**Kick-off: self-driving base for 300 kg**

The customer runs its own indoor transport robots in warehouses and workshops, and repairs them itself. It needs a mobile base that finds its way by laser scanning. Its workshop will bolt various load modules on top. We plan 300 bases a year.

- **Payload:** 300 kg including the module. The centre of mass lies up to 350 mm above the deck and 50 mm from its middle.
- **Size:** at most 900 mm long and 630 mm wide, with a flat deck no higher than 370 mm. At most 110 kg without module, for the service van's lift.
- **Driving, laden:** at least 0.9 m/s. It turns on the spot in a 1,050 mm aisle, climbs 4% ramps, and starts forwards from rest against a 5 mm door sill. Floors are hard and dry.
- **Stopping, laden:** within 0.6 m from full speed on the level. It holds on a ramp without power. Staff can free a stopped base and push it.
- **Sensing:** an all-round view near the floor, whatever module is fitted.
- **Energy:** 48 V, eight hours at a mean draw of 110 W, module not counted.
- **Charging:** at the customer's docks. These have three contact pins one above another, 15 mm apart, the middle one 82.5 mm above the floor. They must meet the base empty and laden.
- **Module connections:** 48 V at 200 W, network, and a stop link that works both ways.
- **Emergency stop:** within reach from either side.
- **Environment:** indoors, IP20.
- **Repair:** the battery comes out with the module in place. Wheels, sensors and electronics are replaced singly with hand tools.

This is a mid-priced product. Price matters, but so do spare parts and hours in the workshop. Processes and suppliers are open.

---

**What the load and the floor ask**

The mass budget is 80 kg. A piece-by-piece estimate comes nearer 91 kg, so I use 91. Laden, that is 391 kg or 3,836 N.

With a rolling coefficient of 0.02, a 4% ramp asks 3,836 × 0.06 = 230 N. The sill is the hard case. A 100 mm castor against a 5 mm step needs a push of 0.484 times its load (√(50² − 45²) / 45). That pushes the design toward light castor loads and well-loaded driven tyres.

**Driven wheels in the middle**

Two driven wheels on the middle axle, steered by their speed difference, turn the body about its own centre. The farthest corner is 460 mm out, so the circle is 920 mm. With the axle 250 mm further back, the front corners would sweep about 1.33 m, too much for the aisle.

Each wheel is a bought hub motor with a 170 × 50 mm tyre, encoder and spring-applied brake. A geared motor set inboard would have only 78 mm between side wall and battery tray. The hub motor leaves the centre free for a 560 mm long battery.

At the tyre the ramp takes 230 × 0.085 / 2 = 9.8 N m per wheel, against 20 N m rated. The rated 675°/s gives 1.0 m/s.

**Getting the payload onto the tyres**

Four castors keep a support at each corner. If they were rigid, the payload would never reach the tyres. Each tyre would keep the 343 N that it carries empty, so both would grip with 412 N at a friction of 0.6. With the load 50 mm forward, the sill would ask about 990 N. A stronger tyre spring is no answer: 770 N on each tyre is 1,540 N, which lifts the 893 N empty base off its castors.

So the castors are sprung too, at 112 N/mm over 8 mm. Each motor trails on a rocker with its pivot 115 mm ahead of the axle and its springs 226 mm behind the pivot. A soft coil (130 N, 1.63 N/mm) keeps the tyre down. Inside it, a polyurethane spring of 22 N/mm takes up load as the frame sinks.

- Empty tyre: 141 N of spring × 226/115 + 66 N of its own weight = 343 N.
- Rate at each tyre: 23.6 × (226/115)² = 91 N/mm.
- Sinking under 300 kg: 2,943 / (2 × 91 + 4 × 112) = 4.7 mm.
- Laden tyre: 343 + 4.7 × 91 = about 770 N. The pair carries 40% of the weight and grips with 924 N.

With the load 50 mm forward, each front castor carries about 740 N. The sill then asks 0.484 × 2 × 740 plus some 50 N of rolling, about 765 N. The motors' 40 N m peak gives 941 N.

**Rocker and axle clamp**

The rocker beam is 15.88 mm steel plate, laser-cut, with the seats for axle and boss milled in one set-up. It swings ±5° on PTFE-lined bushes, which moves the tyre 10 mm either way. A screw above the springs sets the tyre's load.

A steel bar and two M8 screws squeeze the axle's flat into its seat. At about 17 kN each they resist 34 kN × 6 mm = 204 N m, well over the 40 N m peak. The bar itself sees 17 kN × 12 mm / 1,000 mm³ = 204 MPa if the flat bears on its edges, against a yield of 235. Borne evenly, the arm grows to 15 mm and the stress to 255 MPa, so the bar must change from S235 to C45.

**A frame that needs no tooling**

At 300 a year, castings would carry patterns or dies for a frame that flat steel can make. The frame is laser-cut S235, tabbed, slotted and welded, with four posts of 50 mm square tube. Each side wall runs forward over the castors as a beam 65.6 mm high. A castor at full spring travel pushes with 950 N, up to 175 mm ahead of the cross member when its wheels have swung forward: 950 × 175 / 2,180 mm³ = 76 MPa. At the rear, the stop button's window takes 38 of the 65.6 mm, and that section has yet to be worked out.

The pivot seats are reamed and the four post caps drilled after welding, in one jig, so weld pull does not reach them. Shims level the deck's four supports.

The deck is 19 mm aluminium plate with 24 tapped M5 holes for modules. Pockets 14.5 mm deep save about 9.5 kg. A laser-cut frame backs the remaining ribs, and three bars tie the deck across.

**An open slot for the scanners**

One scanner cannot see past the body, and one on top would be hidden by the module. Two 270° lidars stand at opposite corners, turned 45°, and look out through a slot between 203 and 260 mm above the floor. Together they see all round. Sprung screws level each one.

The skirt below is ABS, vacuum-formed from 6 mm sheet with 1.2° of draft. That needs one forming tool, far less than an injection mould this size. The strips of the light band are routed, and the cover is cut from sheet.

**Power, stops and cables**

The shift needs 110 W × 8 h = 880 Wh. A 48 V, 25 Ah lithium iron phosphate pack holds 1,200 Wh.

Stop buttons on both sides and the module's stop loop open a two-channel relay. This drops two contactors in series, the drive's torque-off inputs and the brakes, and signals the module. A spring-return key frees the brakes from the battery's auxiliary outlet, so the base can be pushed with the main switch off.

Motor leads leave the inner axle ends and hang in a free bow that follows the rocker. The main feed and the rear scanner's lead wear braid where they lie over a tray's edge. The module finds power, network and stop sockets under a port in the deck.

**Assembly and repair**

After small rubber parts and the brake resistor, the coated frame takes castors, pivot shafts and rockers with their motors, then battery, electronics and harnesses. Battery door, skirt, stop buttons, hood, cover and deck follow. The skirt could not be lowered over the buttons' heads, so they go in after it. A tube spanner reaches their ring nuts through a window in each long wall.

Four screws free the rear door, and the battery slides out by its handle. Castors unbolt from below. A motor drops out through notches in wall and floor once its clamp is off. Its motor and encoder leads plug in under the deck, and its brake lead is screwed to the key switch on the rear panel, so module, deck, hood, stop buttons and skirt must come off first.

**Check against the brief**

- Size: met, 796 × 590 × 330 mm, with the width taken over the stop buttons. The hem's flare is 566 mm wide.
- Mass: met, 80 kg budget and about 91 kg estimated, against 110 kg.
- Aisle: met, 920 mm circle in 1,050 mm.
- Speed: met by the motor's rating, 1.0 m/s against 0.9.
- Ramp: met on torque. At its foot the tyres hang in a hollow and grip falls to roughly 500 N, an estimate to be tested against the 230 N needed.
- Sill: to be tested, 765 N needed against 924 N of grip. Reversing unloads the tyres, so grip is lower that way.
- Stop: to be tested. The brakes give 471 N, or 1.2 m/s² and 0.42 m, which leaves 0.18 m for reaction.
- Holding on the ramp: met, 153 N against 471 N. Pushing by hand: met with the key held while the battery has charge (3,836 × 0.02 = 77 N on the level), missed once it is flat. The release circuit needs an inlet for a portable 48 V supply, for which room has to be found on the rear panel: beside the main switch 39 mm are free in front, but the battery's lead bends behind them. The key sits low at the rear, so this may take a second person.
- Payload and its centre: to be tested. In a stop the resultant moves about 110 mm forward, and the front castors touch down 265 mm ahead. They may reach their steel stops; if so, castors with more travel are needed.
- All-round view: met in one level plane, a little over 200 mm above the floor. Things above or below it are seen only ahead, by a depth camera behind the skirt's front window. The lidars stop the base when something enters their fields, but they are not safety-rated and there is no bumper, so people still depend on site rules, which is not enough: their protection is missed. Safety-rated scanners must replace them, on a safety circuit that lets the base drive on once the way is clear, since the stop relay waits for its reset button. Such scanners are dearer and bigger, so the slot's size and height and the length of their fields have to be worked out.
- Eight hours: met at 110 W.
- Docks: to be tested. The strips are 10 mm high, centred at 85 mm empty and 80.3 mm laden. A load set to the rear lowers them about 2 mm more once the castors have swung round for reversing, which leaves less than 1 mm. The block must go up 1 mm, for about 1.5 mm both ways, and the customer has to tell us the pins' width and height tolerance.
- Module connections: met, 48 V at 5 A is 240 W.
- Emergency stop: met from both sides. Heads sunk in their recesses would take fingers, not a palm, and not every module will bring its own palm button. So the 40 mm heads stand about 15 mm past the skirt, and still 10 mm when pressed. Past the hem the width limit leaves (630 − 566) / 2 = 32 mm a side, of which they take 12. They will catch more accidental knocks than sunk ones.
- IP20: to be tested with the test finger, also from below, where shelf and castor seat have air openings.
- Repair: met, with module and deck off for scanners and boards, and hood, stop buttons and skirt off as well for motors.
- Cost: not costed. All parts have to be priced at 300 a year.

Other trade-offs: clearance under the hem falls from 26 to 21 mm laden, the formed skirt is thin at its corners, and both spring rates must be checked on delivery.

**Open points**

The model that follows doesn't yet have:

- Safety-rated scanners: hold up its release.

- Axle clamp bars of C45 and the higher dock block: before release.

- Inlet for freeing the brakes with a flat battery: can follow, but before the first delivery.

design.py (build123d, millimetres) builds the pieces and their assembly, and ends with product, the parts list, where each made piece names the folder of its shop programs. Part 1 of 4:

FILE: design.py
"""Laser SLAM mobile base for 300 kg: a welded frame on four sprung castors, two hub motors on sprung rockers, a formed skirt and a fixed deck.

The front is toward -y, the robot's left toward +x.
"""

import math

from build123d import *


# Stock gauges and threads
SHIM_T, THIN, SHEET, BRACKET_T, WALL_T, FLOOR_T, SEAT_T, PLATE_T = 0.91, 1.52, 1.9, 2.28, 3.04, 4.76, 6.35, 7.94
PITCH = {3: 0.5, 4: 0.7, 5: 0.8, 6: 1, 8: 1.25}
CLEAR = {3: 3.4, 4: 4.5, 5: 5.5, 6: 6.6, 8: 9}
CLINCH_HOLE, STANDOFF_HOLE = {3: 4.2, 4: 5.4}, {3: 4.2, 4: 7.1}
WELD_NUT = {5: (10, 4, 0.7), 6: (11, 5, 0.75), 8: (14, 6.5, 0.9)}  # DIN 929: across flats, height, height of the pilot
WELD_HOLE = {5: 7, 6: 8, 8: 10.5}  # DIN 929: the hole that takes the pilot
PILLAR = {5: (8, 8, 12), 6: (10, 10, 16)}  # hexagon standoffs: across flats, stud, depth of thread
LEAD_IN, NUT_H, LUG_T = 0.5, 2.4, 0.8
SIDES = (1, -1)
UP, DOWN, LEFT, RIGHT, FRONT, REAR = [0, 0, 1], [0, 0, -1], [1, 0, 0], [-1, 0, 0], [0, -1, 0], [0, 1, 0]
ON_FLOOR = (Align.CENTER, Align.CENTER, Align.MIN)
HANGING = (Align.CENTER, Align.CENTER, Align.MAX)


def both(*points):
    """Each point on the left and on the right."""
    return [(side * x, y) for x, y in points for side in (SIDES if x else (1,))]


def grid(dx, dy, x=0, y=0):
    """The corners of a dx by dy pattern about (x, y)."""
    return [(x + i * dx / 2, y + j * dy / 2) for i in (SIDES if dx else (0,)) for j in (SIDES if dy else (0,))]


# Plan of the body
LENGTH, WIDTH, CORNER_R, BOW_R = 790, 560, 70, 1250

# Deck
DECK_TOP, DECK_T, DECK_BEVEL, DECK_LAND = 330, 19.05, 4, 3
DECK_Z = DECK_TOP - DECK_T
FRONT_HEAD, REAR_HEAD, BOLT_PAIR = (135.5, -115), (206.5, 162.5), (31, 41)
DECK_BOLTS = both(*[(x + k * lean * BOLT_PAIR[0] / 2, y + k * BOLT_PAIR[1] / 2) for (x, y), lean in ((FRONT_HEAD, -1), (REAR_HEAD, 1)) for k in SIDES])
BOLT_RECESS, BOLT_SUNK = 18, 2
MODULE_HOLES = both((214, 303), (132.5, 183), (0, 183), (215, 14), (215, -141), (0, -141), (152, -224.5), (220, -314), (184, -314),
                    (67, -300), (26, -300), (67, -375), (26, -375))
MODULE_THREAD = 10  # depth of the M5 threads
PORT_HALF, PORT_REAR, PORT_FRONT, NOTCH_X, NOTCH_Y = 78, -313, -349, 54, -360
PORT_R = 2.5  # the cutter rounds the port's corners
EYES, EYE_D = both((148, -314)), 18
POCKETS = [(5, 200, 200, 374), (5, 19, 166, 171), (5, -75, 166, -13), (5, -286, 140, -155), (164, -298, 262, -155),
           (176, 26, 262, 124), (178, -129, 262, -13), (5, -131, 94, -85)]  # x0, y0, x1, y1 on each side
POCKET_R, POCKET_DEPTH = 12, 14.5
FRAME_Z = DECK_Z - PLATE_T
BAR_W, BAR_H, BAR_R, BAR_Y = 16, 10, 3, (-222, 0, 222)
BAR_SCREW_X, BAR_END_HOLE = (-270, 0, 270), (2.5, 4)
BAR_SCREWS = [(x, y) for y in BAR_Y for x in BAR_SCREW_X]
FRAME_SCREWS = both((225, 350), (200, -345))  # with the bars' screws they make deck and frame one section

# Skirt and scanning slot
HEM_Z, RING_TOP, SHOULDER_R = 26, 200, 12
SKIRT_T = 3.25  # the mean wall of a formed 6 mm sheet
LEDGE_Z = RING_TOP + SKIRT_T
SKIRT_DRAFT, HEM_FLARE = 1.2, 3  # draft for a hollow forming tool
WINDOW_W, WINDOW_H, CAMERA_Z, LENS_PITCH = 92, 23, 117, 24
WINDOW_Y = 1.7 - LENGTH / 2
STOP_Y, STOP_Z, RECESS_D = 234, 155, 58  # one stop button on each side, the left one
CORE_Y, CORE_W, CORE_L, CORE_CUT = 10, 452, 654, 38  # the white core; its corners pass the lidars' axes at CORE_CUT
LIDAR_X, LIDAR_Y, LIDAR_SIDE, LIDAR_BODY = 231, -325, 60, 47.5
LIDAR_HOLES, LIDAR_SCREW_SUNK = grid(48, 48), 12
LIDAR_WAY, LEAD_NOTCH, DRIVER_WAY = 66, 16, 10  # ways for a lidar, its lead and a screwdriver
LEDGE_HOLES, LIDAR_LEDGE_HOLES, LEDGE_HOLE_D = both((0, -361), (29, -349)), both((41, -10), (47, 25)), 3
LEDGE_LAP = 22  # the ledge runs on inside the core
SKIRT_SCREWS = both((214, -190), (214, 50), (214, 215), (70, -305), (130, 325))
SKIRT_BLOCK, SKIRT_BLOCKS = (20, 30, 12), both(*[(269.25, y) for y in (-162, 165)])
SKIRT_HOLE_D, WASHER_D, OPENING_R = 7, 10, 8
REAR_HALF, REAR_TOP, PANEL_Z, DOCK_Z = 125, 187, 163, 85  # the opening for service panel and battery door

# Hood, light band and cover
CEILING_Z, BAND_H, COVER_T, BAND_W = 260, 12, THIN, 30
BAND_Z = CEILING_Z + SHEET
COVER_STANDOFF, BAND_HOLE, FOAM_W, FOAM_T = 16, 8, 6, 3  # the cover stands on standoffs and holds the band down through foam
COVER_Z = CEILING_Z + COVER_STANDOFF
SLOT_WALL_Z = LEDGE_Z + 1
FRONT_LENS, REAR_LENS = (145, -245), (160, 273)  # where a lens ends on the end face and on the side
LENS_TIP, BAND_GAP = 13, 0.3
FRONT_STRIP_Y = -344
FRONT_LIGHT, REAR_LIGHT = (197, -297), (204.5, 317.5)  # middles of the light boards
LIGHT_BOARD, LIGHT_HOLES, LIGHT_STANDOFF = (110, 22), grid(100, 0), 5
SIDE_SCREWS = [(257, -200), (257, 14), (257, 228)]
FRONT_SCREWS, REAR_SCREWS = both((118, -352)), both((110, 374))
FRONT_LENS_SCREWS, REAR_LENS_SCREWS = [(176, -354), (254, -276)], [(183, 374), (261, 296)]
COVER_SCREWS = both(*SIDE_SCREWS, *FRONT_LENS_SCREWS, *REAR_LENS_SCREWS) + FRONT_SCREWS + REAR_SCREWS
HATCH_X, HATCH_Y, SLIT_X, SLIT_Y = (-86, 55), (-352, -250), (-92, 51), (-377, -370)
HOOD_PILLARS, HOOD_SCREW_WAY = both((191, -225), (191, 10), (191, 245)), 11.5
PORT_SCREWS, PORT_PLATE_HALF, BRIDGE_X, BRIDGE_H = both((82, -297)), 90, (-82, 51), 36  # a bridge holds the module's sockets up to the port
SOCKET_Y, SOCKET_Z = (PORT_FRONT + PORT_REAR) / 2, BAND_Z + BRIDGE_H
SOCKET_X, SOCKET_PITCH = -5, 38  # leaves a finger's room on both sides of each plug
MODULE_SOCKETS = {"power": SOCKET_X + SOCKET_PITCH, "network": SOCKET_X, "stop": SOCKET_X - SOCKET_PITCH}
LEAD_SLOT_AT, LEAD_SLOT = (SOCKET_X, -296), (104, 26)
WELL, LID_LAP = [(146, -66, 290), (82, -166, -66), (132, -228, -166)], 14  # half widths and ends of the service opening's three bays
LID_SCREWS = both((154, -50), (154, 270), (140, -215))

# Welded frame
FLOOR_Z, SEAT_Z, FRAME_HALF = 30, 125, 250
FLOOR_TOP, SEAT_TOP = FLOOR_Z + FLOOR_T, SEAT_Z + SEAT_T
RING_Z, SHELF_Z = RING_TOP - WALL_T, SEAT_TOP - WALL_T
BAY_HALF, POST, POST_WALL, POST_R, CAP_T = 169.5, 50, 2.5, 5, 12.7
WALL_OUT, WALL_FRONT, WALL_REAR = BAY_HALF + WALL_T, -325, 335
FRONT_POST, REAR_POST = (BAY_HALF - POST / 2, FRONT_HEAD[1]), (WALL_OUT + POST / 2, REAR_HEAD[1])
POSTS = both(FRONT_POST, REAR_POST)
BAY_FRONT, BAY_REAR = FRONT_POST[1] - POST / 2, REAR_POST[1] + POST / 2
HEAD_SIZE, HEAD_OFFSET, CAP_PITCH, HEAD_COUNTERBORE, HEAD_RECESS = (70, 60, 18), 9, 24, 9, 15
CAP_PINS, PIN_D, PIN_L, PIN_SEAT = grid(0, 32, x=-HEAD_OFFSET), 5, 16, 8  # ISO 2338 pins locate each head on its cap
PIN_PRESS, PIN_PLAY, HEAD_PLAY = 0.02, 0.1, 3  # they are tight in the cap and free in the head; the cover lifts off over the heads
VENT_D, VENT_Z = 4, 200
HEAD_Z = FRAME_Z - HEAD_SIZE[2]
CAP_TOP = HEAD_Z - SHIM_T  # shims picked to suit level the four heads
CAP_Z = CAP_TOP - CAP_T
TAB, TAB_DEPTH, TAB_PLAY, WALL_TABS, WEB_TAB = 30, 4, 0.4, (-112, 150), 130
SEAT_INSET, NOSE_W, FRONT_NOSE, REAR_NOSE = 20, 20, (65, -389), (150, 391)  # noses of shelf and seat back the skirt against a knock
GUSSET_H, GUSSET_TIP = 45, 12
AXLE_WAY, AXLE_WAY_X, AXLE_WAY_TOP = 44, 128, 115
DOUBLER_HALF, DOUBLER_Z = 65, (85, 144)
FLOOR_WINDOW, FLOOR_WINDOWS = (150, 110), grid(0, 135, y=43)
PAD_CORNER, PAD_TIP, CASTOR_WEB_Y = (131, -228), (238, -340), -235  # a front castor's pad is let into the shelf; a web ties it to wall and ring
ARCH_HALF, ARCH_TOP = 120, 143  # the cross member's arch over the battery
LEAD_WINDOW, LEAD_WINDOW_Z, STOP_WINDOW, WINDOW_R = (44, 26), 176, (50, 38), 8
LEAD_WINDOWS = {"front lidar": (1, -265), "resistor": (1, 100), "rear lidar": (-1, 290)}  # the side where it is used, and y
GROMMETS, GROMMET_HOLE = both((112, 338)), 25

# Castors
CASTOR_X, REAR_CASTOR_Y, FRONT_CASTOR_Y = 185, 295, -290
CASTORS = [(side * CASTOR_X, y) for side in SIDES for y in (REAR_CASTOR_Y, FRONT_CASTOR_Y)]
CASTOR_HOLES, CASTOR_PLATE, CASTOR_D, TRAIL, CASTOR_TRAVEL = (80, 60), (100, 85, 5), 100, 25, 8

# Rockers
# Each hub motor trails on a rocker, 10 mm up or down, whose soft coil spring keeps the tyre on the floor.
# A payload sinks the frame on its sprung castors, and a stiff load spring inside the coil passes a share of it to the tyre.
WHEEL_D, TYRE_W, TRACK, SWING = 170, 50, 460, 5
AXLE_Z, AXLE_D, AXLE_FLAT = WHEEL_D / 2, 20, 8
BEAM_FACE, BEAM_T, BEAM_EYE, BEAM_TOP = 196, 15.88, 25, 122
FIXTURE_HOLES = [(-65, 82), (55, 88)]  # hold the beam on the mill and in the welding jig
BEAM_X = BEAM_FACE - BEAM_T / 2
CLAMP_L, CLAMP_W, CLAMP_T, CLAMP_PITCH, CLAMP_GAP, CLAMP_THREAD = 64, 15, 20, 36, 0.5, 16  # two M8 of class 8.8, tightened to 25 N m
BEAM_SOLE = AXLE_Z - AXLE_FLAT + CLAMP_GAP
PIVOT_Y, PIVOT_Z, PIVOT_D, SHAFT_PLAY, END_PLAY, SHAFT_THREAD = FRONT_POST[1], 55, 20, 0.03, 0.3, 20  # the shaft is f7
BUSH_D, BUSH_L, BUSH_FLANGE, BUSH_LIP, BUSH_PRESS = 23, 21.5, 30, 1.5, 0.04  # ISO 3547 flanged bush in an H7 seat
BOSS_D, BOSS_L, BOSS_PLAY, COLLAR_D, COLLAR_T, END_WASHER = 35, 54, 0.1, 28, 2, (28, 3)
BOSS_X = WALL_OUT + COLLAR_T + BUSH_LIP
JOURNAL_L = BOSS_L + 2 * BUSH_LIP + END_PLAY  # from collar to end washer, so two turned lengths set the end play
SHANK_L, SHAFT_CHAMFER, SHAFT_GROOVE, SHAFT_LUG, SET_SCREW_L = 68, 1, (18, 8), (36, 34), 12
SHAFT_LUG_X = BAY_HALF - POST - CAP_T / 2
GROOVE_Z = SHAFT_LUG_X - WALL_OUT - SHAFT_GROOVE[1] / 2
BUFFER_Y, BUFFER_D, BUFFER_H, BUFFER_STUD = 100, 25, 15, 8
BUFFERS, SPRINGS = both((BEAM_X, BUFFER_Y)), both((REAR_POST[0], 111))
ROCKER_SPRING = {"wire": 3, "outer": 40, "active_coils": 10, "free_length": 155, "fitted_length": 75}  # 1.63 N/mm, 130 N
SPRING_FLANGE, SPRING_SPIGOT, CAP_NOSE, CAP_SOCKET = (41, 4), (33, 6), (26, 29.5), (8.2, 20)  # diameters and lengths
STOP_LUG_Z, STOP_LUG_W, PRELOAD_SCREW_L, SPIGOT_CHAMFER = 181, 38, 45, 1
PRELOAD_RESERVE, PRELOAD_NUT = 3, (13, 6.8)  # the screw sets the tyre's load, and an ISO 4032 nut under the lug locks it
PRELOAD_Z = STOP_LUG_Z + PLATE_T + PRELOAD_RESERVE
SPRING_TOP = PRELOAD_Z - PRELOAD_SCREW_L + CAP_SOCKET[1] - SPRING_FLANGE[1]
SPRING_Z = SPRING_TOP - ROCKER_SPRING["fitted_length"]
LOAD_SPRING_Z, LOAD_SPRING_TOP = SPRING_Z + SPRING_SPIGOT[1], SPRING_TOP - CAP_NOSE[1]

# Battery, which slides out through a door at the rear
BATTERY, BATTERY_FRONT, BATTERY_PLAY = (176, 560, 86), -275, 1.5  # 8.5 litres: three rows of five cells, with the BMS beside them
BATTERY_Z, BATTERY_REAR, BATTERY_TRAY_HALF = FLOOR_TOP + SHEET, BATTERY_FRONT + BATTERY[1], BATTERY[0] / 2 + BATTERY_PLAY + SHEET
HANDLE, HANDLE_Z = (120, 12, 16), 50
PAD, PAD_FITTED, PAD_X, BATTERY_STOP_W = (40, 25), 4, 30, 176
DOOR_Y, DOOR_HALF, DOOR_Z, DOOR_SCREWS = 375, 118, (32, 123), both((106, 48), (106, 108))
DOOR_BACK = DOOR_Y - WALL_T

# Electronics
TRAY_PILLARS, TRAY_PILLAR_L = both((100, -158), (100, 205)), 20
TRAY_Z = SEAT_TOP + TRAY_PILLAR_L
TRAY_TOP = TRAY_Z + WALL_T
BOARD_T, BOARD_STANDOFF = 1.6, 10
BOARD_Z = TRAY_Z + BOARD_STANDOFF
CONTROLLER_AT, CONTROLLER, CONTROLLER_HOLES = (-62, -35), (100, 130), grid(90, 120)
POWER_AT, POWER_BOARD, POWER_HOLES = (72, -35), (84, 130), grid(74, 120)
IMU_AT, IMU, IMU_HOLES = (9, 0), (30, 38, 16), grid(0, 50)
RAIL_Y, RAIL_L, RAIL_W, RAIL_H, RAIL_HOLES = 140, 246, 35, 7.5, grid(200, 0)  # EN 60715 TH 35-7.5
RELAY_W, CONVERTER_W, CONTACTOR_W, PRECHARGE_W, END_STOP_W, MODULE_L = 22.5, 70, 36, 12.5, 8, 90
RAIL_TOP, MODULE_SHOULDER, MODULE_NOSE = TRAY_TOP + RAIL_H, 42, 58
RELAY_X, CONVERTER_X, CONTACTOR_X, PRECHARGE_X, END_STOP_X = -101, -54.5, (85.2, 49), 24.5, (-116.5, -15.3, 14, 107.4)
DRIVE_AT, DRIVE, DRIVE_HOLES = (0, 262), (150, 90, 32), grid(120, 102)
RESISTOR_AT, RESISTOR, RESISTOR_HOLES = (-6, 168), (40, 140, 20), grid(0, 152)  # y and z on the left wall, which takes its heat
COMPUTER_AT, COMPUTER, COMPUTER_HOLES = (-78, -242), (100, 116, 44), [*both((35, 64)), (-35, -64)]
ROUTER_AT, ROUTER, ROUTER_HOLES = (96, -250), (64, 100, 28), grid(0, 112)
SPEAKER_AT, SPEAKER, SPEAKER_HOLES = (30, -184), (50, 50, 18), grid(0, 62)
UNIT_FLANGE = 2.5
CAMERA, CAMERA_BACK, CAMERA_HOLE_PITCH, CAMERA_SCREWS = (90, 25, 25), -365, 45, both((20, -346))
LIDAR_Z = SEAT_TOP + 25
LEVEL_POINTS, LEVEL_SINK = [*LIDAR_LEDGE_HOLES[:2], (0, 32)], 8.96  # a key reaches the first two levelling screws through the ledge's small holes
LEVEL_SPRING = {"wire": 1.1, "outer": 7, "active_coils": 9, "free_length": 26, "fitted_length": round(LIDAR_Z - FLOOR_T - SEAT_TOP, 2)}  # 46 N
PANEL_Y, PANEL_W, PANEL_SCREWS = 386, 270, both((128, 364), (108, 364))
SOCKET_DEEP, BUTTON_DEEP, LATCH_DEEP, LATCH_BEAD = 22, 30, 8, (7.45, 0.85)
SWITCH_X, SWITCH_BODY, CHARGER_X, RESET_X = 64, (40, 34, 42), -14, -46
RELEASE_X, RELEASE_BODY, KEY_NOTCH = -82, (32, 32, 50), (3.2, 3.6)
FUSE_X, FUSE_Z, FUSE_D, FUSE_FLAT, FUSE_DEEP = 16, (PANEL_Z + 11, PANEL_Z - 11), 12.7, 5.6, 40
DOCK_BLOCK, DOCK_FIXINGS = (140, 54, 14), grid(126, 0)
STRIP, STRIP_PITCH, STRIP_SUNK, STRIP_SCREW_X, STRIP_SINK, DOCK_COUNTERBORE, DOCK_RECESS = (110, 10, 3.04), 15, 2.5, 45, 6.72, 3, 9
STRIP_SCREWS, STUD_HOLE = both(*[(STRIP_SCREW_X, k * STRIP_PITCH) for k in (1, 0, -1)]), 3.6
STOP_X, CUP_FLOOR, CUP_WALL, CUP_L, BUTTON_HOLE = 256, 1.9, 2, 22, 22.3  # IEC 60947-5-1 panel hole
STOP_PANEL = CUP_FLOOR + WALL_T
TIE_MOUNT_H = 5
MOTOR_LEADS = {"motor": (149, 139), "encoder": (137, 119), "brake": (160, 159)}  # x at the axle and at the tie
TRAY_TIES = {"main rear": ((131, 203), 0), "main front": ((131, 66), 0), "charge rear": ((148, 190), 0), "charge middle": ((148, 105), 0),
             "charge front": ((148, 15), 0), "can front": ((-132, 55), 0), "loop rear": ((-128, 20), 0), "loop front": ((-128, -70), 0),
             "can rear": ((-132, 190), 0), "coil right": ((-60, 55), 90), "coil left": ((15, 55), 90), "lidar rear": ((-149, 203), 0),
             "lidar waist": ((-149, 110), 0), "lidar side": ((-149, 20), 0), "lidar front": ((-12, -158), 0), "lidar left": ((65, -135), 90),
             "lidar middle": ((22, -135), 90), "lights tray": ((-66, -152), 0), "computer": ((-85, -145), 0), "loop tray": ((-46, -152), 0),
             "module": ((44, -156), 0)}  # place, and turn from along y
TIE_MOUNTS = {"dock wires": (Location((78, DOOR_BACK, DOCK_Z), (90, 0, 90)), "Battery door-1"),
              **{f"{hand} {lead}": (Pos(side * x, 205, SEAT_TOP), "Rear castor seat-1")
                 for lead, (_, x) in MOTOR_LEADS.items() for hand, side in zip(("left", "right"), SIDES)},
              **{f"{end} {hand}": (Location((side * x, y, RING_TOP), 90), "Top ring-1")
                 for end, x, y in (("front", 125, -285), ("rear", 105, 305)) for hand, side in (("left", 1), ("middle", 0), ("right", -1))},
              "left bend": (Location((136, 297, SEAT_TOP), 50), "Rear castor seat-1"), "right bend": (Pos(-159, 295, SEAT_TOP), "Rear castor seat-1"),
              "brake across": (Location((70, 331, SEAT_TOP), 90), "Rear castor seat-1"),
              "charge top": (Location((110, 306, RING_Z), (180, 0, 0)), "Top ring-1"),
              "lidar wall": (Location((BAY_HALF, -205, LEAD_WINDOW_Z), (0, -90, 0)), "Long wall-1"),
              "resistor": (Location((BAY_HALF, 160, LEAD_WINDOW_Z), (0, -90, 0)), "Long wall-1"),
              **{f"drive {end}": (Pos(0, y, TRAY_TOP), "Electronics tray-1") for end, y in (("front", 92), ("rear", 178))},
              "converter": (Pos(-38, RAIL_Y + 12, RAIL_TOP + MODULE_NOSE), "Converter-1")}

# Sections of the bent pieces: the metal lies to the left of each line
CORE_CORNER = CORE_CUT * math.sqrt(2) - (LIDAR_X - CORE_W / 2) - (CORE_Y - LIDAR_Y - CORE_L / 2)
SLOT_WALL_LINE = [(-CORE_W / 2, CORE_L / 2 - CORE_CORNER - 0.8), (-CORE_W / 2, -CORE_L / 2), (CORE_W / 2 - CORE_CORNER, -CORE_L / 2),
                  (CORE_W / 2 - 0.5, CORE_CORNER - CORE_L / 2 - 0.5)]
BATTERY_TRAY_LINE = [(-BATTERY_TRAY_HALF, 28), (-BATTERY_TRAY_HALF, 0), (BATTERY_TRAY_HALF, 0), (BATTERY_TRAY_HALF, 28)]
BATTERY_LIP = SHELF_Z - WALL_T - FLOOR_TOP
BATTERY_STOP_LINE = [(0, 0), (0, BATTERY_LIP), (22, BATTERY_LIP)]
PORT_PLATE_LINE = [(PORT_REAR, BRIDGE_H), (HATCH_Y[0] + 1, BRIDGE_H), (HATCH_Y[0] + 1, 0), (HATCH_Y[1] + 4, 0)]
CAMERA_BRACKET_LINE = [(0, 24), (0, 0), (32, 0)]
SERVICE_PANEL_LINE = [(-31, 0), (0, 0), (0, 60)]

# Places of the things that repeat
LIDAR_PLACES = [Location((side * LIDAR_X, CORE_Y + side * (LIDAR_Y - CORE_Y), 0), 135 - side * 90) for side in SIDES]  # local +y looks inboard
LIGHT_PLACES = [Location((side * x, y, 0), side * turn) for (x, y), turn in ((FRONT_LIGHT, 45), (REAR_LIGHT, 135)) for side in SIDES]  # local +y looks inboard
CAP_PLACES = [Location((side * x, y, 0), 90 - side * way * 90) for (x, y), way in ((FRONT_POST, 1), (REAR_POST, -1)) for side in SIDES]


def spots(places, points):
    """Where a pattern of points lies in plan at each place."""
    return [tuple((place * Pos(*point)).position)[:2] for place in places for point in points]


def shifted(at, points):
    return [(at[0] + x, at[1] + y) for x, y in points]


CASTOR_BOLTS, PAD_BOLTS = ([bolt for side in SIDES for bolt in grid(*CASTOR_HOLES, side * CASTOR_X, y)] for y in (REAR_CASTOR_Y, FRONT_CASTOR_Y))
FRONT_LEVEL_SCREWS, REAR_LEVEL_SCREWS = (spots([place], LEVEL_POINTS) for place in LIDAR_PLACES)
LEVEL_SCREWS = FRONT_LEVEL_SCREWS + REAR_LEVEL_SCREWS
BOARD_SCREWS = shifted(CONTROLLER_AT, CONTROLLER_HOLES) + shifted(POWER_AT, POWER_HOLES)
LIGHT_SCREWS = spots(LIGHT_PLACES, LIGHT_HOLES)
FRONT_UNIT_SCREWS = shifted(COMPUTER_AT, COMPUTER_HOLES) + shifted(ROUTER_AT, ROUTER_HOLES) + shifted(SPEAKER_AT, SPEAKER_HOLES)
DRIVE_SCREWS = shifted(DRIVE_AT, DRIVE_HOLES)
RING_OPENING = 570
DRIVER_WAYS = [p for p in FRONT_UNIT_SCREWS + DRIVE_SCREWS if abs(p[1] - CORE_Y) > RING_OPENING / 2]  # through cover, ceiling, ledge and ring
RAIL_SCREWS, IMU_SCREWS = shifted((0, RAIL_Y), RAIL_HOLES), shifted(IMU_AT, IMU_HOLES)


# Shared sketches and features

def plan(inset=0.0):
    """The body's outline: straight sides and rear, a bowed front, round corners."""
    x, bow_y, r = WIDTH / 2 - CORNER_R, BOW_R - LENGTH / 2, CORNER_R - inset
    turn = math.asin(x / (BOW_R - CORNER_R))
    front_y, rear_y = bow_y - (BOW_R - CORNER_R) * math.cos(turn), LENGTH / 2 - CORNER_R
    tip_x, tip_y = x + r * math.sin(turn), front_y - r * math.cos(turn)
    with BuildSketch() as outline:
        with BuildLine():
            ThreePointArc((-tip_x, tip_y), (0, inset - LENGTH / 2), (tip_x, tip_y))
            Line((x, rear_y + r), (-x, rear_y + r))
            for side in SIDES:
                RadiusArc((side * tip_x, tip_y), (side * (x + r), front_y), -side * r)
                Line((side * (x + r), front_y), (side * (x + r), rear_y))
                RadiusArc((side * (x + r), rear_y), (side * x, rear_y + r), -side * r)
        make_face()
    return outline.sketch


def patch(x0, y0, x1, y1, radius=0):
    """A rectangle between two corners."""
    with BuildSketch() as area:
        with Locations(((x0 + x1) / 2, (y0 + y1) / 2)):
            Rectangle(abs(x1 - x0), abs(y1 - y0))
        if radius:
            fillet(area.vertices(), radius)
    return area.sketch


def core_plan(width, length, cut, radius):
    """A rectangle about the core's middle, with the two lidar corners cut off."""
    with BuildSketch() as area:
        with Locations((0, CORE_Y)):
            Rectangle(width, length)
        with Locations([place * Pos(0, cut - 100) for place in LIDAR_PLACES]):
            Rectangle(300, 200, mode=Mode.SUBTRACT)
        fillet(area.vertices(), radius)
    return area.sketch


def bent_section(line, t):
    """The section of a sheet that is bent along a line, with an inside radius of one thickness."""
    points = [Vector(*p) for p in line]
    ways = [(b - a).normalized() for a, b in zip(points, points[1:])]
    lefts = [Vector(-w.Y, w.X) for w in ways]
    far = [p + (a + b) * (t / (1 + a.dot(b))) for p, a, b in zip(points, [lefts[0], *lefts], [*lefts, lefts[-1]])]
    with BuildSketch() as section:
        Polygon(*points, *far[::-1], align=None)
        for k in range(1, len(points) - 1):
            inside, outside = (far[k], points[k]) if ways[k - 1].cross(ways[k]).Z > 0 else (points[k], far[k])
            fillet(section.vertices().sort_by_distance(inside)[0], t)
            fillet(section.vertices().sort_by_distance(outside)[0], 2 * t)
    return section.sketch


def blind_thread(d, depth):
    """A blind tapped hole at each current location; its core runs three pitches deeper."""
    CounterBoreHole(round(d - PITCH[d], 1) / 2, d / 2, depth, depth + 3 * PITCH[d])


def ring(outer, inner, z0, z1):
    with BuildPart() as body:
        with BuildSketch(Plane.XY.offset(z0)):
            Circle(outer / 2)
            Circle(inner / 2, mode=Mode.SUBTRACT)
        extrude(amount=z1 - z0)
    return body.part


def coil(spring):
    return ring(spring["outer"], spring["outer"] - 2 * spring["wire"], 0, spring["fitted_length"])


# Deck

def port_plan():
    with BuildSketch() as port:
        add(patch(-PORT_HALF, PORT_FRONT, PORT_HALF, PORT_REAR))
        add(patch(NOTCH_X, NOTCH_Y, PORT_HALF, PORT_REAR))
        fillet(port.vertices(), PORT_R)
    return port.sketch


def pocket_plan():
    with BuildSketch() as pockets:
        for x0, y0, x1, y1 in POCKETS:
            for side in SIDES:
                add(patch(side * x0, y0, side * x1, y1, POCKET_R))
    return pockets.sketch


def make_deck():
    with BuildPart() as deck:
        extrude(plan(), amount=DECK_LAND)
        extrude(deck.faces().sort_by(Axis.Z)[-1], amount=DECK_T - DECK_LAND, taper=math.degrees(math.atan2(DECK_BEVEL, DECK_T - DECK_LAND)))
        extrude(pocket_plan(), amount=POCKET_DEPTH, mode=Mode.SUBTRACT)
        extrude(port_plan(), amount=DECK_T, mode=Mode.SUBTRACT)
        with Locations((0, 0, DECK_T)):
            with Locations(EYES):
                Hole(EYE_D / 2)
            with Locations(MODULE_HOLES):
                blind_thread(5, MODULE_THREAD)
            with Locations(DECK_BOLTS):
                Hole(BOLT_RECESS / 2, BOLT_SUNK)
        with Locations([(x, y, DECK_T - BOLT_SUNK) for x, y in DECK_BOLTS]):
            CounterSinkHole(CLEAR[8] / 2, BOLT_RECESS / 2, counter_sink_angle=90)  # ISO 10642 M8
        with Locations([Location((x, y, 0), (180, 0, 0)) for x, y in BAR_SCREWS + FRAME_SCREWS]):
            blind_thread(5, MODULE_THREAD)
    return deck.part


def make_deck_frame():
    with BuildPart() as frame:
        with BuildSketch():
            add(plan())
            add(pocket_plan(), mode=Mode.SUBTRACT)
            add(patch(-PORT_HALF - 10, NOTCH_Y - 4, PORT_HALF + 10, PORT_REAR + 11, 6), mode=Mode.SUBTRACT)
        extrude(amount=PLATE_T)
        with Locations(EYES):
            Hole(EYE_D / 2 + 4)
        with Locations(DECK_BOLTS):
            Hole(CLEAR[8] / 2)
        with Locations(BAR_SCREWS + FRAME_SCREWS):
            Hole(CLEAR[5] / 2)
    return frame.part


def make_deck_bar():
    with BuildPart() as bar:
        Box(WIDTH, BAR_W, BAR_H, align=ON_FLOOR)
        fillet(bar.edges().filter_by(Axis.X), BAR_R)
        with Locations([(x, 0) for x in BAR_SCREW_X]):
            Hole(CLEAR[5] / 2)
        with Locations([Location((side * WIDTH / 2, 0, BAR_H / 2), (0, side * 90, 0)) for side in SIDES]):
            Hole(BAR_END_HOLE[0] / 2, BAR_END_HOLE[1])
    return bar.part


def make_post_head():
    with BuildPart() as head:
        Box(*HEAD_SIZE, align=ON_FLOOR)
        with Locations(grid(*BOLT_PAIR)):
            Hole(8 / 2)
        with Locations([(x, y, HEAD_SIZE[2]) for x, y in grid(CAP_PITCH, 0, x=HEAD_OFFSET)]):
            CounterBoreHole(CLEAR[8] / 2, HEAD_RECESS / 2, HEAD_COUNTERBORE)
        with Locations(shifted((HEAD_OFFSET, 0), CAP_PINS)):
            Hole((PIN_D + PIN_PLAY) / 2)
    return head.part


def make_head_shim():
    with BuildPart() as shim:
        with BuildSketch():
            RectangleRounded(POST - 2, POST - 2, POST_R)
        extrude(amount=SHIM_T)
        with Locations(grid(CAP_PITCH, 0)):
            Hole(CLEAR[8] / 2)
        with Locations(CAP_PINS):
            Hole(CLEAR[PIN_D] / 2)
    return shim.part


# Skirt

def skirt_body(inset):
    """The skirt as a solid, or the room inside it."""
    with BuildPart() as body:
        extrude(plan(inset - HEM_FLARE), amount=LEDGE_Z - HEM_Z - inset, taper=SKIRT_DRAFT)
        fillet(body.edges().group_by(Axis.Z)[-1], SHOULDER_R - inset)
    return body.part


def ledge_openings():
    with BuildSketch() as openings:
        add(core_plan(CORE_W - 2 * LEDGE_LAP, CORE_L - 2 * LEDGE_LAP, CORE_CUT + LEDGE_LAP, 10))
        add(patch(-CORE_W / 2 + 1.5, REAR_POST[1] - 30, CORE_W / 2 - 1.5, REAR_POST[1] + 30, 5))
        with Locations(LIDAR_PLACES):
            RectangleRounded(LIDAR_SIDE + 2, LIDAR_SIDE + 2, 6)
            with Locations((0, CORE_CUT)):
                RectangleRounded(LEAD_NOTCH, 24, 4)
    return openings.sketch


def rear_opening():
    return patch(-REAR_HALF, -2 * OPENING_R, REAR_HALF, REAR_TOP - HEM_Z, OPENING_R)


def make_skirt():
    with BuildPart() as skirt:
        add(skirt_body(0))
        add(skirt_body(SKIRT_T), mode=Mode.SUBTRACT)
        with BuildSketch(Plane.XY.offset(LEDGE_Z - HEM_Z)):
            add(ledge_openings())
            with Locations(SKIRT_SCREWS):
                Circle(SKIRT_HOLE_D / 2)
            with Locations(DRIVER_WAYS):
                Circle(DRIVER_WAY / 2)
            with Locations(LEDGE_HOLES + spots(LIDAR_PLACES, LIDAR_LEDGE_HOLES)):
                Circle(LEDGE_HOLE_D / 2)
        extrude(amount=-SHOULDER_R, mode=Mode.SUBTRACT)
        with BuildSketch(Plane.XZ):
            with Locations((0, CAMERA_Z - HEM_Z)):
                SlotOverall(WINDOW_W, WINDOW_H)
        extrude(amount=LENGTH, mode=Mode.SUBTRACT)
        extrude(Plane.XZ * rear_opening(), amount=-LENGTH, mode=Mode.SUBTRACT)
        with BuildSketch(Plane.YZ):
            with Locations((STOP_Y, STOP_Z - HEM_Z)):
                Circle(RECESS_D / 2)
        extrude(amount=WIDTH, both=True, mode=Mode.SUBTRACT)
    return skirt.part


def make_skirt_block():
    with BuildPart() as block:
        Box(*SKIRT_BLOCK, align=ON_FLOOR)
        Hole(6 / 2)  # seat of an M5 heat-set insert
    return block.part


def make_camera_window():
    with BuildPart() as window:
        with BuildSketch():
            SlotOverall(WINDOW_W - 0.4, WINDOW_H - 0.4)
            with GridLocations(LENS_PITCH, 0, 3, 1):
                Circle(6, mode=Mode.SUBTRACT)
        extrude(amount=2)
    return window.part


def make_stop_cup():
    with BuildPart() as cup:
        Cylinder(RECESS_D / 2 + CUP_WALL, CUP_L, align=ON_FLOOR)
        with Locations((0, 0, CUP_FLOOR)):
            Cylinder(RECESS_D / 2, CUP_L, align=ON_FLOOR, mode=Mode.SUBTRACT)
        Hole(BUTTON_HOLE / 2)
    return cup.part


# Hood, light band and cover

def make_slot_wall():
    with BuildPart() as wall:
        extrude(bent_section(SLOT_WALL_LINE, THIN), amount=CEILING_Z - SLOT_WALL_Z)
    return wall.part


def make_ceiling():
    with BuildPart() as ceiling:
        with BuildSketch():
            add(plan(4))
            add(patch(-181, -285, 181, 305, 10), mode=Mode.SUBTRACT)
            with Locations((LEAD_SLOT_AT[0], LEAD_SLOT_AT[1] + 10)):  # way for the module's leads
                RectangleRounded(LEAD_SLOT[0] + 12, LEAD_SLOT[1] + 28, WINDOW_R, mode=Mode.SUBTRACT)
            add(patch(-CORE_W / 2 + 2, REAR_POST[1] - 28, CORE_W / 2 - 2, REAR_POST[1] + 28, 4), mode=Mode.SUBTRACT)
            with Locations([place * Pos(0, -LIDAR_WAY / 2) for place in LIDAR_PLACES]):  # a lidar lifts out here once cover and lens are off
                RectangleRounded(LIDAR_WAY, 2 * LIDAR_WAY, 6, mode=Mode.SUBTRACT)
        extrude(amount=SHEET)
        with Locations(DRIVER_WAYS):
            Hole(DRIVER_WAY / 2)
        with Locations(HOOD_PILLARS):
            Hole(CLEAR[6] / 2)
        with Locations(COVER_SCREWS):
            Hole(STANDOFF_HOLE[4] / 2)
        with Locations(PORT_SCREWS):
            Hole(CLINCH_HOLE[4] / 2)
        with Locations(LIGHT_SCREWS):
            Hole(STANDOFF_HOLE[3] / 2)
    return ceiling.part


def corner_lens(ends, screws):
    """An edge-lit light guide: the body's corner outside, a straight face at 45 degrees toward its LEDs."""
    (x, y), way = ends, math.copysign(1, ends[1])
    tip = WIDTH / 2 - LENS_TIP
    corners = [(tip, y), (WIDTH, y), (WIDTH, way * LENGTH), (x, way * LENGTH), (x, y + way * (tip - x))]
    with BuildPart() as lens:
        with BuildSketch():
            add(plan())
            Polygon(*corners[::int(way)], align=None, mode=Mode.INTERSECT)
        extrude(amount=BAND_H)
        with Locations(screws):
            Hole(BAND_HOLE / 2)
    return lens.part


def make_front_lens():
    return corner_lens(FRONT_LENS, FRONT_LENS_SCREWS)


def make_rear_lens():
    return corner_lens(REAR_LENS, REAR_LENS_SCREWS)


def make_side_strip():
    with BuildPart() as strip:
        extrude(patch(WIDTH / 2 - BAND_W, FRONT_LENS[1] + BAND_GAP, WIDTH / 2, REAR_LENS[1] - BAND_GAP), amount=BAND_H)
        with Locations(SIDE_SCREWS):
            Hole(BAND_HOLE / 2)
    return strip.part


def make_front_strip():
    with BuildPart() as strip:
        with BuildSketch():
            add(plan())
            add(patch(BAND_GAP - FRONT_LENS[0], -LENGTH, FRONT_LENS[0] - BAND_GAP, FRONT_STRIP_Y), mode=Mode.INTERSECT)
            add(patch(SLIT_X[0] - 4, SLIT_Y[0] - 4, 4 - SLIT_X[0], 0, 4), mode=Mode.SUBTRACT)
        extrude(amount=BAND_H)
        with Locations(FRONT_SCREWS):
            Hole(BAND_HOLE / 2)
    return strip.part


def make_rear_strip():
    with BuildPart() as strip:
        extrude(patch(BAND_GAP - REAR_LENS[0], LENGTH / 2 - BAND_W, REAR_LENS[0] - BAND_GAP, LENGTH / 2), amount=BAND_H)
        with Locations(REAR_SCREWS):
            Hole(BAND_HOLE / 2)
    return strip.part


def well_plan(grow):
    """The service opening over the electronics, or the lid that laps it."""
    with BuildSketch() as well:
        for half, y0, y1 in WELL:
            add(patch(-half - grow, y0 - grow, half + grow, y1 + grow))
        fillet(well.vertices(), OPENING_R)
    return well.sketch


def make_cover():
    with BuildPart() as cover:
        with BuildSketch():
            add(plan())
            add(well_plan(0), mode=Mode.SUBTRACT)
            for (x0, x1), (y0, y1) in ((HATCH_X, HATCH_Y), (SLIT_X, SLIT_Y)):
                add(patch(x0, y0, x1, y1, 1), mode=Mode.SUBTRACT)
            with Locations(spots(CAP_PLACES, [(-HEAD_OFFSET, 0)])):
                RectangleRounded(HEAD_SIZE[0] + 2 * HEAD_PLAY, HEAD_SIZE[1] + 2 * HEAD_PLAY, HEAD_PLAY, mode=Mode.SUBTRACT)
        extrude(amount=COVER_T)
        with Locations(DRIVER_WAYS):
            Hole(DRIVER_WAY / 2)
        with Locations(HOOD_PILLARS):  # hood, band and cover come off as one
            Hole(HOOD_SCREW_WAY / 2)
        with Locations(*COVER_SCREWS, (67, -303)):  # the last is a spare hole
            Hole(CLEAR[4] / 2)
        with Locations(LID_SCREWS):
            Hole(CLINCH_HOLE[4] / 2)
    return cover.part


def make_service_lid():
    with BuildPart() as lid:
        extrude(well_plan(LID_LAP), amount=COVER_T)
        with Locations(LID_SCREWS):
            Hole(CLEAR[4] / 2)
    return lid.part


def make_port_plate():
    with BuildPart() as plate:
        extrude(Plane.YZ.offset(BRIDGE_X[0]) * bent_section(PORT_PLATE_LINE, SHEET), amount=BRIDGE_X[1] - BRIDGE_X[0], dir=LEFT)
        extrude(patch(-PORT_PLATE_HALF, HATCH_Y[0] + 10, PORT_PLATE_HALF, PORT_PLATE_LINE[-1][0], 4), amount=SHEET)
        with BuildSketch():
            with Locations(LEAD_SLOT_AT):
                RectangleRounded(*LEAD_SLOT, WINDOW_R)
            with Locations(PORT_SCREWS):
                Circle(CLEAR[4] / 2)
        extrude(amount=SHEET, mode=Mode.SUBTRACT)
        with Locations([(x, SOCKET_Y, BRIDGE_H) for x in MODULE_SOCKETS.values()]):
            Hole(BUTTON_HOLE / 2, SHEET)
    return plate.part


# Welded frame

def make_floor_plate():
    with BuildPart() as floor:
        with BuildSketch() as outline:
            add(patch(-WALL_OUT - 5, BAY_FRONT - 12, WALL_OUT + 5, BAY_REAR + 12))
            add(patch(-BEAM_X - 15, BUFFER_Y - 16, BEAM_X + 15, BAY_REAR))
            add(patch(3 - WIDTH / 2, BAY_REAR - POST - 6, WIDTH / 2 - 3, BAY_REAR + 12))
            with Locations((0, SKIRT_BLOCKS[0][1])):  # outriggers to the skirt's hem
                Rectangle(WIDTH - 6, SKIRT_BLOCK[1])
            for side in SIDES:  # a hub motor drops out through each
                add(patch(side * AXLE_WAY_X, -AXLE_WAY / 2, side * WIDTH, AXLE_WAY / 2), mode=Mode.SUBTRACT)
            fillet(outline.vertices(), 4)
            with Locations(FLOOR_WINDOWS):  # the battery tray is welded on through these
                RectangleRounded(*FLOOR_WINDOW, 25, mode=Mode.SUBTRACT)
            with Locations(both(*[(BAY_HALF + WALL_T / 2, y) for y in WALL_TABS])):
                Rectangle(WALL_T + TAB_PLAY, TAB + TAB_PLAY, mode=Mode.SUBTRACT)
            with Locations(both((WEB_TAB, BAY_FRONT - WALL_T / 2), (WEB_TAB, BAY_REAR + WALL_T / 2))):
                Rectangle(TAB + TAB_PLAY, WALL_T + TAB_PLAY, mode=Mode.SUBTRACT)
        extrude(amount=FLOOR_T)
        with Locations(SKIRT_BLOCKS):
            Hole(CLEAR[5] / 2)
        with Locations(BUFFERS):
            Hole(6 / 2)
    return floor.part


def tab(at):
    return patch(at - TAB / 2, FLOOR_TOP - TAB_DEPTH, at + TAB / 2, FLOOR_TOP)


def axle_way():
    """The notch in which the axle's cable outlet swings."""
    with BuildSketch() as way:
        SlotOverall(2 * AXLE_WAY_TOP, AXLE_WAY, rotation=90)
    return way.sketch


def make_long_wall():
    """Drawn flat: x runs to the rear, y up from the ground."""
    with BuildPart() as wall:
        with BuildSketch():
            add(patch(BAY_FRONT, FLOOR_TOP, BAY_REAR, RING_Z))
            add(patch(WALL_FRONT, SEAT_TOP, WALL_REAR, RING_Z))
            add([tab(y) for y in WALL_TABS])
            add(axle_way(), mode=Mode.SUBTRACT)
            with Locations([(y, LEAD_WINDOW_Z) for _, y in LEAD_WINDOWS.values()]):
                RectangleRounded(*LEAD_WINDOW, WINDOW_R, mode=Mode.SUBTRACT)
            with Locations((STOP_Y, STOP_Z)):  # the stop button's contacts go in here
                RectangleRounded(*STOP_WINDOW, WINDOW_R, mode=Mode.SUBTRACT)
        extrude(amount=WALL_T)
        with Locations((PIVOT_Y, PIVOT_Z)):
            Hole(PIVOT_D / 2)
        with Locations([(RESISTOR_AT[0] + y, RESISTOR_AT[1]) for _, y in RESISTOR_HOLES]):
            Hole(4 / 2)
    return wall.part

def make_wall_doubler():
    """Makes up for what the axle's way takes from a long wall."""
    low, top = DOUBLER_Z
    with BuildPart() as doubler:
        with BuildSketch() as outline:
            Polygon((-AXLE_WAY, low), (AXLE_WAY, low), (DOUBLER_HALF, top), (-DOUBLER_HALF, top), align=None)
            add(axle_way(), mode=Mode.SUBTRACT)
            fillet(outline.vertices().group_by(Axis.Y)[0] + outline.vertices().group_by(Axis.Y)[-1], 6)
        extrude(amount=FLOOR_T)
    return doubler.part


def make_cross_member():
    with BuildPart() as member:
        with BuildSketch():
            add(patch(-WALL_OUT, FLOOR_TOP, WALL_OUT, SEAT_TOP))
            add([tab(side * WEB_TAB) for side in SIDES])
            add(patch(-ARCH_HALF, FLOOR_TOP, ARCH_HALF, ARCH_TOP, 6))
            add(patch(-BATTERY_TRAY_HALF - TAB_PLAY, 0, BATTERY_TRAY_HALF + TAB_PLAY, SEAT_Z, 3), mode=Mode.SUBTRACT)
        extrude(amount=WALL_T)
    return member.part


def make_rear_web():
    """One stands on each side of the battery's way, behind a rear post."""
    with BuildPart() as web:
        with BuildSketch():
            add(patch(BATTERY_TRAY_HALF + TAB_PLAY, FLOOR_TOP, FRAME_HALF, SEAT_TOP))
            add(patch(WALL_OUT + TAB_PLAY, FLOOR_TOP, FRAME_HALF, RING_Z))
            add(tab(WEB_TAB))
        extrude(amount=WALL_T)
    return web.part


def make_gusset():
    """Backs the top ring's overhang."""
    reach = FRAME_HALF - WALL_OUT
    with BuildPart() as gusset:
        with BuildSketch():
            Polygon((0, 0), (0, -GUSSET_H), (reach, -GUSSET_TIP), (reach, 0), align=None)
        extrude(amount=WALL_T)
    return gusset.part


def noses(tip):
    with BuildSketch() as ears:
        with Locations(both((tip[0], tip[1] - math.copysign(25, tip[1])))):
            RectangleRounded(NOSE_W, 50, 4)
    return ears.sketch


def lidar_ground(k):
    """The land under a lidar's three levelling screws."""
    (x, y), _, (_, back) = LEVEL_POINTS
    return LIDAR_PLACES[k] * patch(-x - 7, y - 7, x + 7, back + 7, 7)


def make_front_shelf():
    with BuildPart() as shelf:
        with BuildSketch() as outline:
            add(patch(-WALL_OUT - 4, PAD_CORNER[1], WALL_OUT + 4, BAY_FRONT - WALL_T))
            add(patch(-PAD_CORNER[0], CAMERA_BACK + 10, *PAD_CORNER))
            fillet(outline.vertices(), 4)
            add(noses(FRONT_NOSE))
            with Locations(COMPUTER_AT):  # air for the computer
                RectangleRounded(68, 96, 12, mode=Mode.SUBTRACT)
            add(patch(-15, -328, 55, -232, 12), mode=Mode.SUBTRACT)  # way for the camera's cable
        extrude(amount=WALL_T)
        with Locations(SPEAKER_AT):
            Hole(42 / 2)
        with Locations(CAMERA_SCREWS + TRAY_PILLARS[:2]):
            Hole(5 / 2)
        with Locations(FRONT_UNIT_SCREWS):
            Hole(4 / 2)
    return shelf.part


def make_castor_pad():
    """Seats a front castor, and on the left a lidar; turned over, it serves the right."""
    with BuildPart() as pad:
        with BuildSketch():
            add([patch(*PAD_CORNER, *PAD_TIP, 6), lidar_ground(0)])
        extrude(amount=SEAT_T)
        with Locations(PAD_BOLTS[:4]):
            Hole(WELD_HOLE[8] / 2)
        with Locations(FRONT_LEVEL_SCREWS):
            Hole(4 / 2)
    return pad.part


def make_castor_web():
    with BuildPart() as web:
        extrude(patch(WALL_OUT, SEAT_TOP, PAD_TIP[0] - 4, RING_Z), amount=WALL_T)
    return web.part


def make_rear_castor_seat():
    with BuildPart() as seat:
        with BuildSketch():
            add(plan(SEAT_INSET))
            add(patch(-WIDTH, BAY_REAR + WALL_T, WIDTH, LENGTH), mode=Mode.INTERSECT)
            add([noses(REAR_NOSE), lidar_ground(1)])
            for side in SIDES:  # room for a stop cup
                add(patch(side * (STOP_X - CUP_FLOOR), STOP_Y - 22, side * WIDTH, STOP_Y + 22), mode=Mode.SUBTRACT)
            with Locations(GROMMETS):  # ways for the battery's and the dock's wires
                Circle(GROMMET_HOLE / 2, mode=Mode.SUBTRACT)
            with Locations(DRIVE_AT):  # air for the servo drive
                RectangleRounded(130, 70, 12, mode=Mode.SUBTRACT)
        extrude(amount=SEAT_T)
        with Locations(CASTOR_BOLTS):
            Hole(WELD_HOLE[8] / 2)
        with Locations(PANEL_SCREWS + TRAY_PILLARS[2:]):
            Hole(5 / 2)
        with Locations(DRIVE_SCREWS + REAR_LEVEL_SCREWS):
            Hole(4 / 2)
    return seat.part


def make_top_ring():
    with BuildPart() as top:
        with BuildSketch():
            add(core_plan(2 * FRAME_HALF + 10, 690, CORE_CUT, 16))
            add(patch(-BAY_HALF, CORE_Y - RING_OPENING / 2, BAY_HALF, CORE_Y + RING_OPENING / 2, 10), mode=Mode.SUBTRACT)
            add(patch(-WALL_OUT - POST - 1, BAY_REAR - POST - 1, WALL_OUT + POST + 1, BAY_REAR + 1, POST_R), mode=Mode.SUBTRACT)
        extrude(amount=WALL_T)
        with Locations(HOOD_PILLARS):
            Hole(WELD_HOLE[6] / 2)
        with Locations(SKIRT_SCREWS):
            Hole(WELD_HOLE[5] / 2)
        with Locations(DRIVER_WAYS):
            Hole(DRIVER_WAY / 2 + 1)
        with Locations(SPRINGS):  # a socket spanner reaches the preload screws here
            Hole(22 / 2)
    return top.part


def make_post():
    with BuildPart() as post:
        with BuildSketch():
            RectangleRounded(POST, POST, POST_R)
            RectangleRounded(POST - 2 * POST_WALL, POST - 2 * POST_WALL, POST_R - POST_WALL, mode=Mode.SUBTRACT)
        extrude(amount=CAP_Z - FLOOR_TOP)
        with Locations(Plane.XZ * Pos(0, VENT_Z)):  # weld vent
            Hole(VENT_D / 2)
    return post.part


def make_pivot_post():
    with BuildPart() as post:
        add(make_post())
        with Locations(Plane.YZ * Pos(0, PIVOT_Z - FLOOR_TOP)):
            Hole(PIVOT_D / 2)
    return post.part


def make_post_cap():
    with BuildPart() as cap:
        with BuildSketch():
            RectangleRounded(POST - 2, POST - 2, POST_R)
        extrude(amount=CAP_T)
        with Locations(grid(CAP_PITCH, 0)):
            Hole(8 / 2)
        with Locations([(x, y, CAP_T) for x, y in CAP_PINS]):
            Hole((PIN_D - PIN_PRESS) / 2, PIN_SEAT + LEAD_IN)
    return cap.part


def make_shaft_lug():
    """A pivot shaft's inner seat, with a set screw."""
    with BuildPart() as lug:
        with BuildSketch():
            RectangleRounded(*SHAFT_LUG, 6)
        extrude(amount=CAP_T)
        Hole(PIVOT_D / 2)
        with Locations(Location((0, SHAFT_LUG[1] / 2, CAP_T / 2), (-90, 0, 0))):
            Hole(6 / 2, SHAFT_LUG[1] / 2)
    return lug.part


def make_stop_lug():
    """Stands out from a rear post, and takes the thrust of a rocker's two springs."""
    with BuildPart() as lug:
        with BuildSketch() as outline:
            add(patch(-STOP_LUG_W / 2, -13, STOP_LUG_W / 2, BAY_REAR - POST - SPRINGS[0][1]))
            fillet(outline.vertices().group_by(Axis.Y)[0], 16)
        extrude(amount=PLATE_T)
        Hole(8 / 2)
    return lug.part


def make_stop_plate():
    with BuildPart() as plate:
        extrude(patch(-20, SEAT_TOP - STOP_Z, 20, RING_Z - STOP_Z), amount=WALL_T)
        Hole(BUTTON_HOLE / 2)
    return plate.part


def make_battery_tray():
    with BuildPart() as tray:
        extrude(Plane.XZ * bent_section(BATTERY_TRAY_LINE, SHEET), amount=DOOR_BACK - 1 - BATTERY_FRONT + PAD_FITTED, dir=REAR)
    return tray.part


def make_battery_stop():
    """Hangs the tray's front end from the shelf; the battery's nose bears on it through foam, under its lip."""
    with BuildPart() as stop:
        extrude(Plane.YZ * bent_section(BATTERY_STOP_LINE, WALL_T), amount=BATTERY_STOP_W / 2, both=True)
    return stop.part


def make_door_frame():
    """Hangs the battery tray's rear end from the seat."""
    with BuildPart() as frame:
        with BuildSketch() as outline:
            add(patch(-REAR_HALF - 3, HEM_Z, REAR_HALF + 3, SEAT_Z))
            fillet(outline.vertices().group_by(Axis.Y)[0], 6)
            add(patch(-BATTERY_TRAY_HALF - TAB_PLAY, FLOOR_TOP, BATTERY_TRAY_HALF + TAB_PLAY, SEAT_Z), mode=Mode.SUBTRACT)
        extrude(amount=FLOOR_T)
        with Locations(DOOR_SCREWS):
            Hole(5 / 2)
    return frame.part


# Rockers

def tail_point(y):
    """A point of the tail's lower face, which lies flat on its buffer at the end of the swing."""
    swing = math.radians(SWING)
    return y, PIVOT_Z + (FLOOR_TOP + BUFFER_H - PIVOT_Z) / math.cos(swing) + (y - PIVOT_Y) * math.tan(swing)


def beam_outline():
    """Drawn flat: x runs to the rear, y up from the ground."""
    root, end, tail_top = BUFFER_Y - 14, SPRINGS[0][1] + 16, SPRING_Z - SPRING_FLANGE[1]
    eye = [Vector(PIVOT_Y, PIVOT_Z) + Vector(BEAM_EYE, 0).rotate(Axis.Z, angle) for angle in (110, 210, 305)]
    with BuildSketch() as outline:
        with BuildLine():
            ThreePointArc(*eye)
            Polyline(eye[2], (-40, BEAM_SOLE), (40, BEAM_SOLE), tail_point(root), tail_point(end), (end, tail_top), (root, tail_top),
                     (30, BEAM_TOP), (-30, BEAM_TOP), eye[0])
        make_face()
    return outline.sketch


def axle_seat_plan():
    with BuildSketch() as seat:
        with Locations((0, AXLE_Z - AXLE_D)):
            SlotCenterToCenter(2 * AXLE_D, AXLE_D, rotation=90)
    return seat.sketch


def make_rocker_beam():
    with BuildPart() as beam:
        extrude(beam_outline(), amount=BEAM_T)
        extrude(axle_seat_plan(), amount=BEAM_T, mode=Mode.SUBTRACT)
        with Locations((PIVOT_Y, PIVOT_Z)):
            Hole((BOSS_D + BOSS_PLAY) / 2)
        with Locations(FIXTURE_HOLES):
            Hole(CLEAR[5] / 2)
        with Locations([Location((end * CLAMP_PITCH / 2, BEAM_SOLE, BEAM_T / 2), (90, 0, 0)) for end in SIDES]):
            blind_thread(8, CLAMP_THREAD)
    return beam.part


def make_rocker_boss():
    with BuildPart() as boss:
        Cylinder(BOSS_D / 2, BOSS_L, align=ON_FLOOR)
        Hole(BUSH_D / 2)
        chamfer(boss.edges().filter_by(GeomType.CIRCLE).group_by(SortBy.RADIUS)[0], BUSH_LIP)  # clears the root of a bush's flange
    return boss.part


def make_rocker_spring():
    return coil(ROCKER_SPRING)


def make_spring_pad():
    """The lower seat of both springs, welded on a rocker's tail."""
    with BuildPart() as pad:
        Cylinder(SPRING_FLANGE[0] / 2, SPRING_FLANGE[1], align=HANGING)
        Cylinder(SPRING_SPIGOT[0] / 2, SPRING_SPIGOT[1], align=ON_FLOOR)
        chamfer(pad.edges().group_by(Axis.Z)[-1], SPIGOT_CHAMFER)
    return pad.part


def make_spring_cap():
    """The upper seat, which the preload screw pushes down; its nose carries the load spring inside the coil."""
    with BuildPart() as cap:
        add(make_spring_pad())
        Cylinder(CAP_NOSE[0] / 2, CAP_NOSE[1], align=ON_FLOOR)
        with Locations((0, 0, CAP_NOSE[1])):
            CounterBoreHole((6 - PITCH[6]) / 2, 6 / 2, BUFFER_STUD + 2)
        with Locations(Location((0, 0, -SPRING_FLANGE[1]), (180, 0, 0))):
            Hole(CAP_SOCKET[0] / 2, CAP_SOCKET[1])
    return cap.part


def make_axle_clamp():
    with BuildPart() as clamp:
        Box(CLAMP_W, CLAMP_L, CLAMP_T, align=ON_FLOOR)
        with Locations(grid(0, CLAMP_PITCH)):
            Hole(CLEAR[8] / 2)
    return clamp.part


def make_pivot_shaft():
    """A stub shaft: its collar bears on the long wall, and a set screw stands in the groove of its shank."""
    with BuildPart() as shaft:
        with Locations((0, 0, -SHANK_L)):
            Cylinder((PIVOT_D - SHAFT_PLAY) / 2, SHANK_L + COLLAR_T + JOURNAL_L, align=ON_FLOOR)
        chamfer(shaft.edges().filter_by(GeomType.CIRCLE), SHAFT_CHAMFER)
        Cylinder(COLLAR_D / 2, COLLAR_T, align=ON_FLOOR)
        add(ring(COLLAR_D, SHAFT_GROOVE[0], GROOVE_Z, GROOVE_Z + SHAFT_GROOVE[1]), mode=Mode.SUBTRACT)
        with Locations((0, 0, COLLAR_T + JOURNAL_L)):
            blind_thread(8, SHAFT_THREAD)
    return shaft.part


# Trays and brackets

def make_battery_door():
    """Carries the dock block, and presses the battery home by its handle."""
    with BuildPart() as door:
        with BuildSketch():
            add(patch(-DOOR_HALF, DOOR_Z[0], DOOR_HALF, DOOR_Z[1], 6))
            with Locations((0, DOCK_Z)):
                RectangleRounded(STRIP[0], 44, 4, mode=Mode.SUBTRACT)
        extrude(amount=WALL_T)
        with Locations(shifted((0, DOCK_Z), DOCK_FIXINGS)):
            Hole(4 / 2)
        with Locations(DOOR_SCREWS):
            Hole(CLEAR[5] / 2)
    return door.part


def make_electronics_tray():
    with BuildPart() as tray:
        with BuildSketch() as outline:
            add(patch(-160, -84, 160, 216))
            add(patch(-115, -168, 115, 0))
            add(patch(-85, 190, 85, LENGTH), mode=Mode.SUBTRACT)
            fillet(outline.vertices(), 6)
            with Locations([Location(at, turn) for at, turn in TRAY_TIES.values()]):  # two slots leave a bridge for a cable tie
                with GridLocations(9, 0, 2, 1):
                    SlotOverall(9, 4, rotation=90, mode=Mode.SUBTRACT)
        extrude(amount=WALL_T)
        with Locations(TRAY_PILLARS):
            Hole(CLEAR[6] / 2)
        with Locations(BOARD_SCREWS):
            Hole(STANDOFF_HOLE[3] / 2)
        with Locations(RAIL_SCREWS + IMU_SCREWS):
            Hole(CLINCH_HOLE[4] / 2)
    return tray.part


def make_lidar_seat():
    """Three springs press it up against the heads of its levelling screws."""
    (x, y), _, (_, back) = LEVEL_POINTS
    with BuildPart() as seat:
        with BuildSketch():
            RectangleRounded(LIDAR_SIDE, LIDAR_SIDE, 6)
            add([patch(-x - 7, y - 8, x + 7, y + 8, 7), patch(-8, 0, 8, back + 7, 7)])
        extrude(amount=FLOOR_T)
        with Locations(LIDAR_HOLES):
            Hole(3 / 2)
        with Locations([(*point, FLOOR_T) for point in LEVEL_POINTS]):
            CounterSinkHole(CLEAR[4] / 2, LEVEL_SINK / 2, counter_sink_angle=90)  # ISO 10642 M4
    return seat.part


def make_levelling_spring():
    return coil(LEVEL_SPRING)
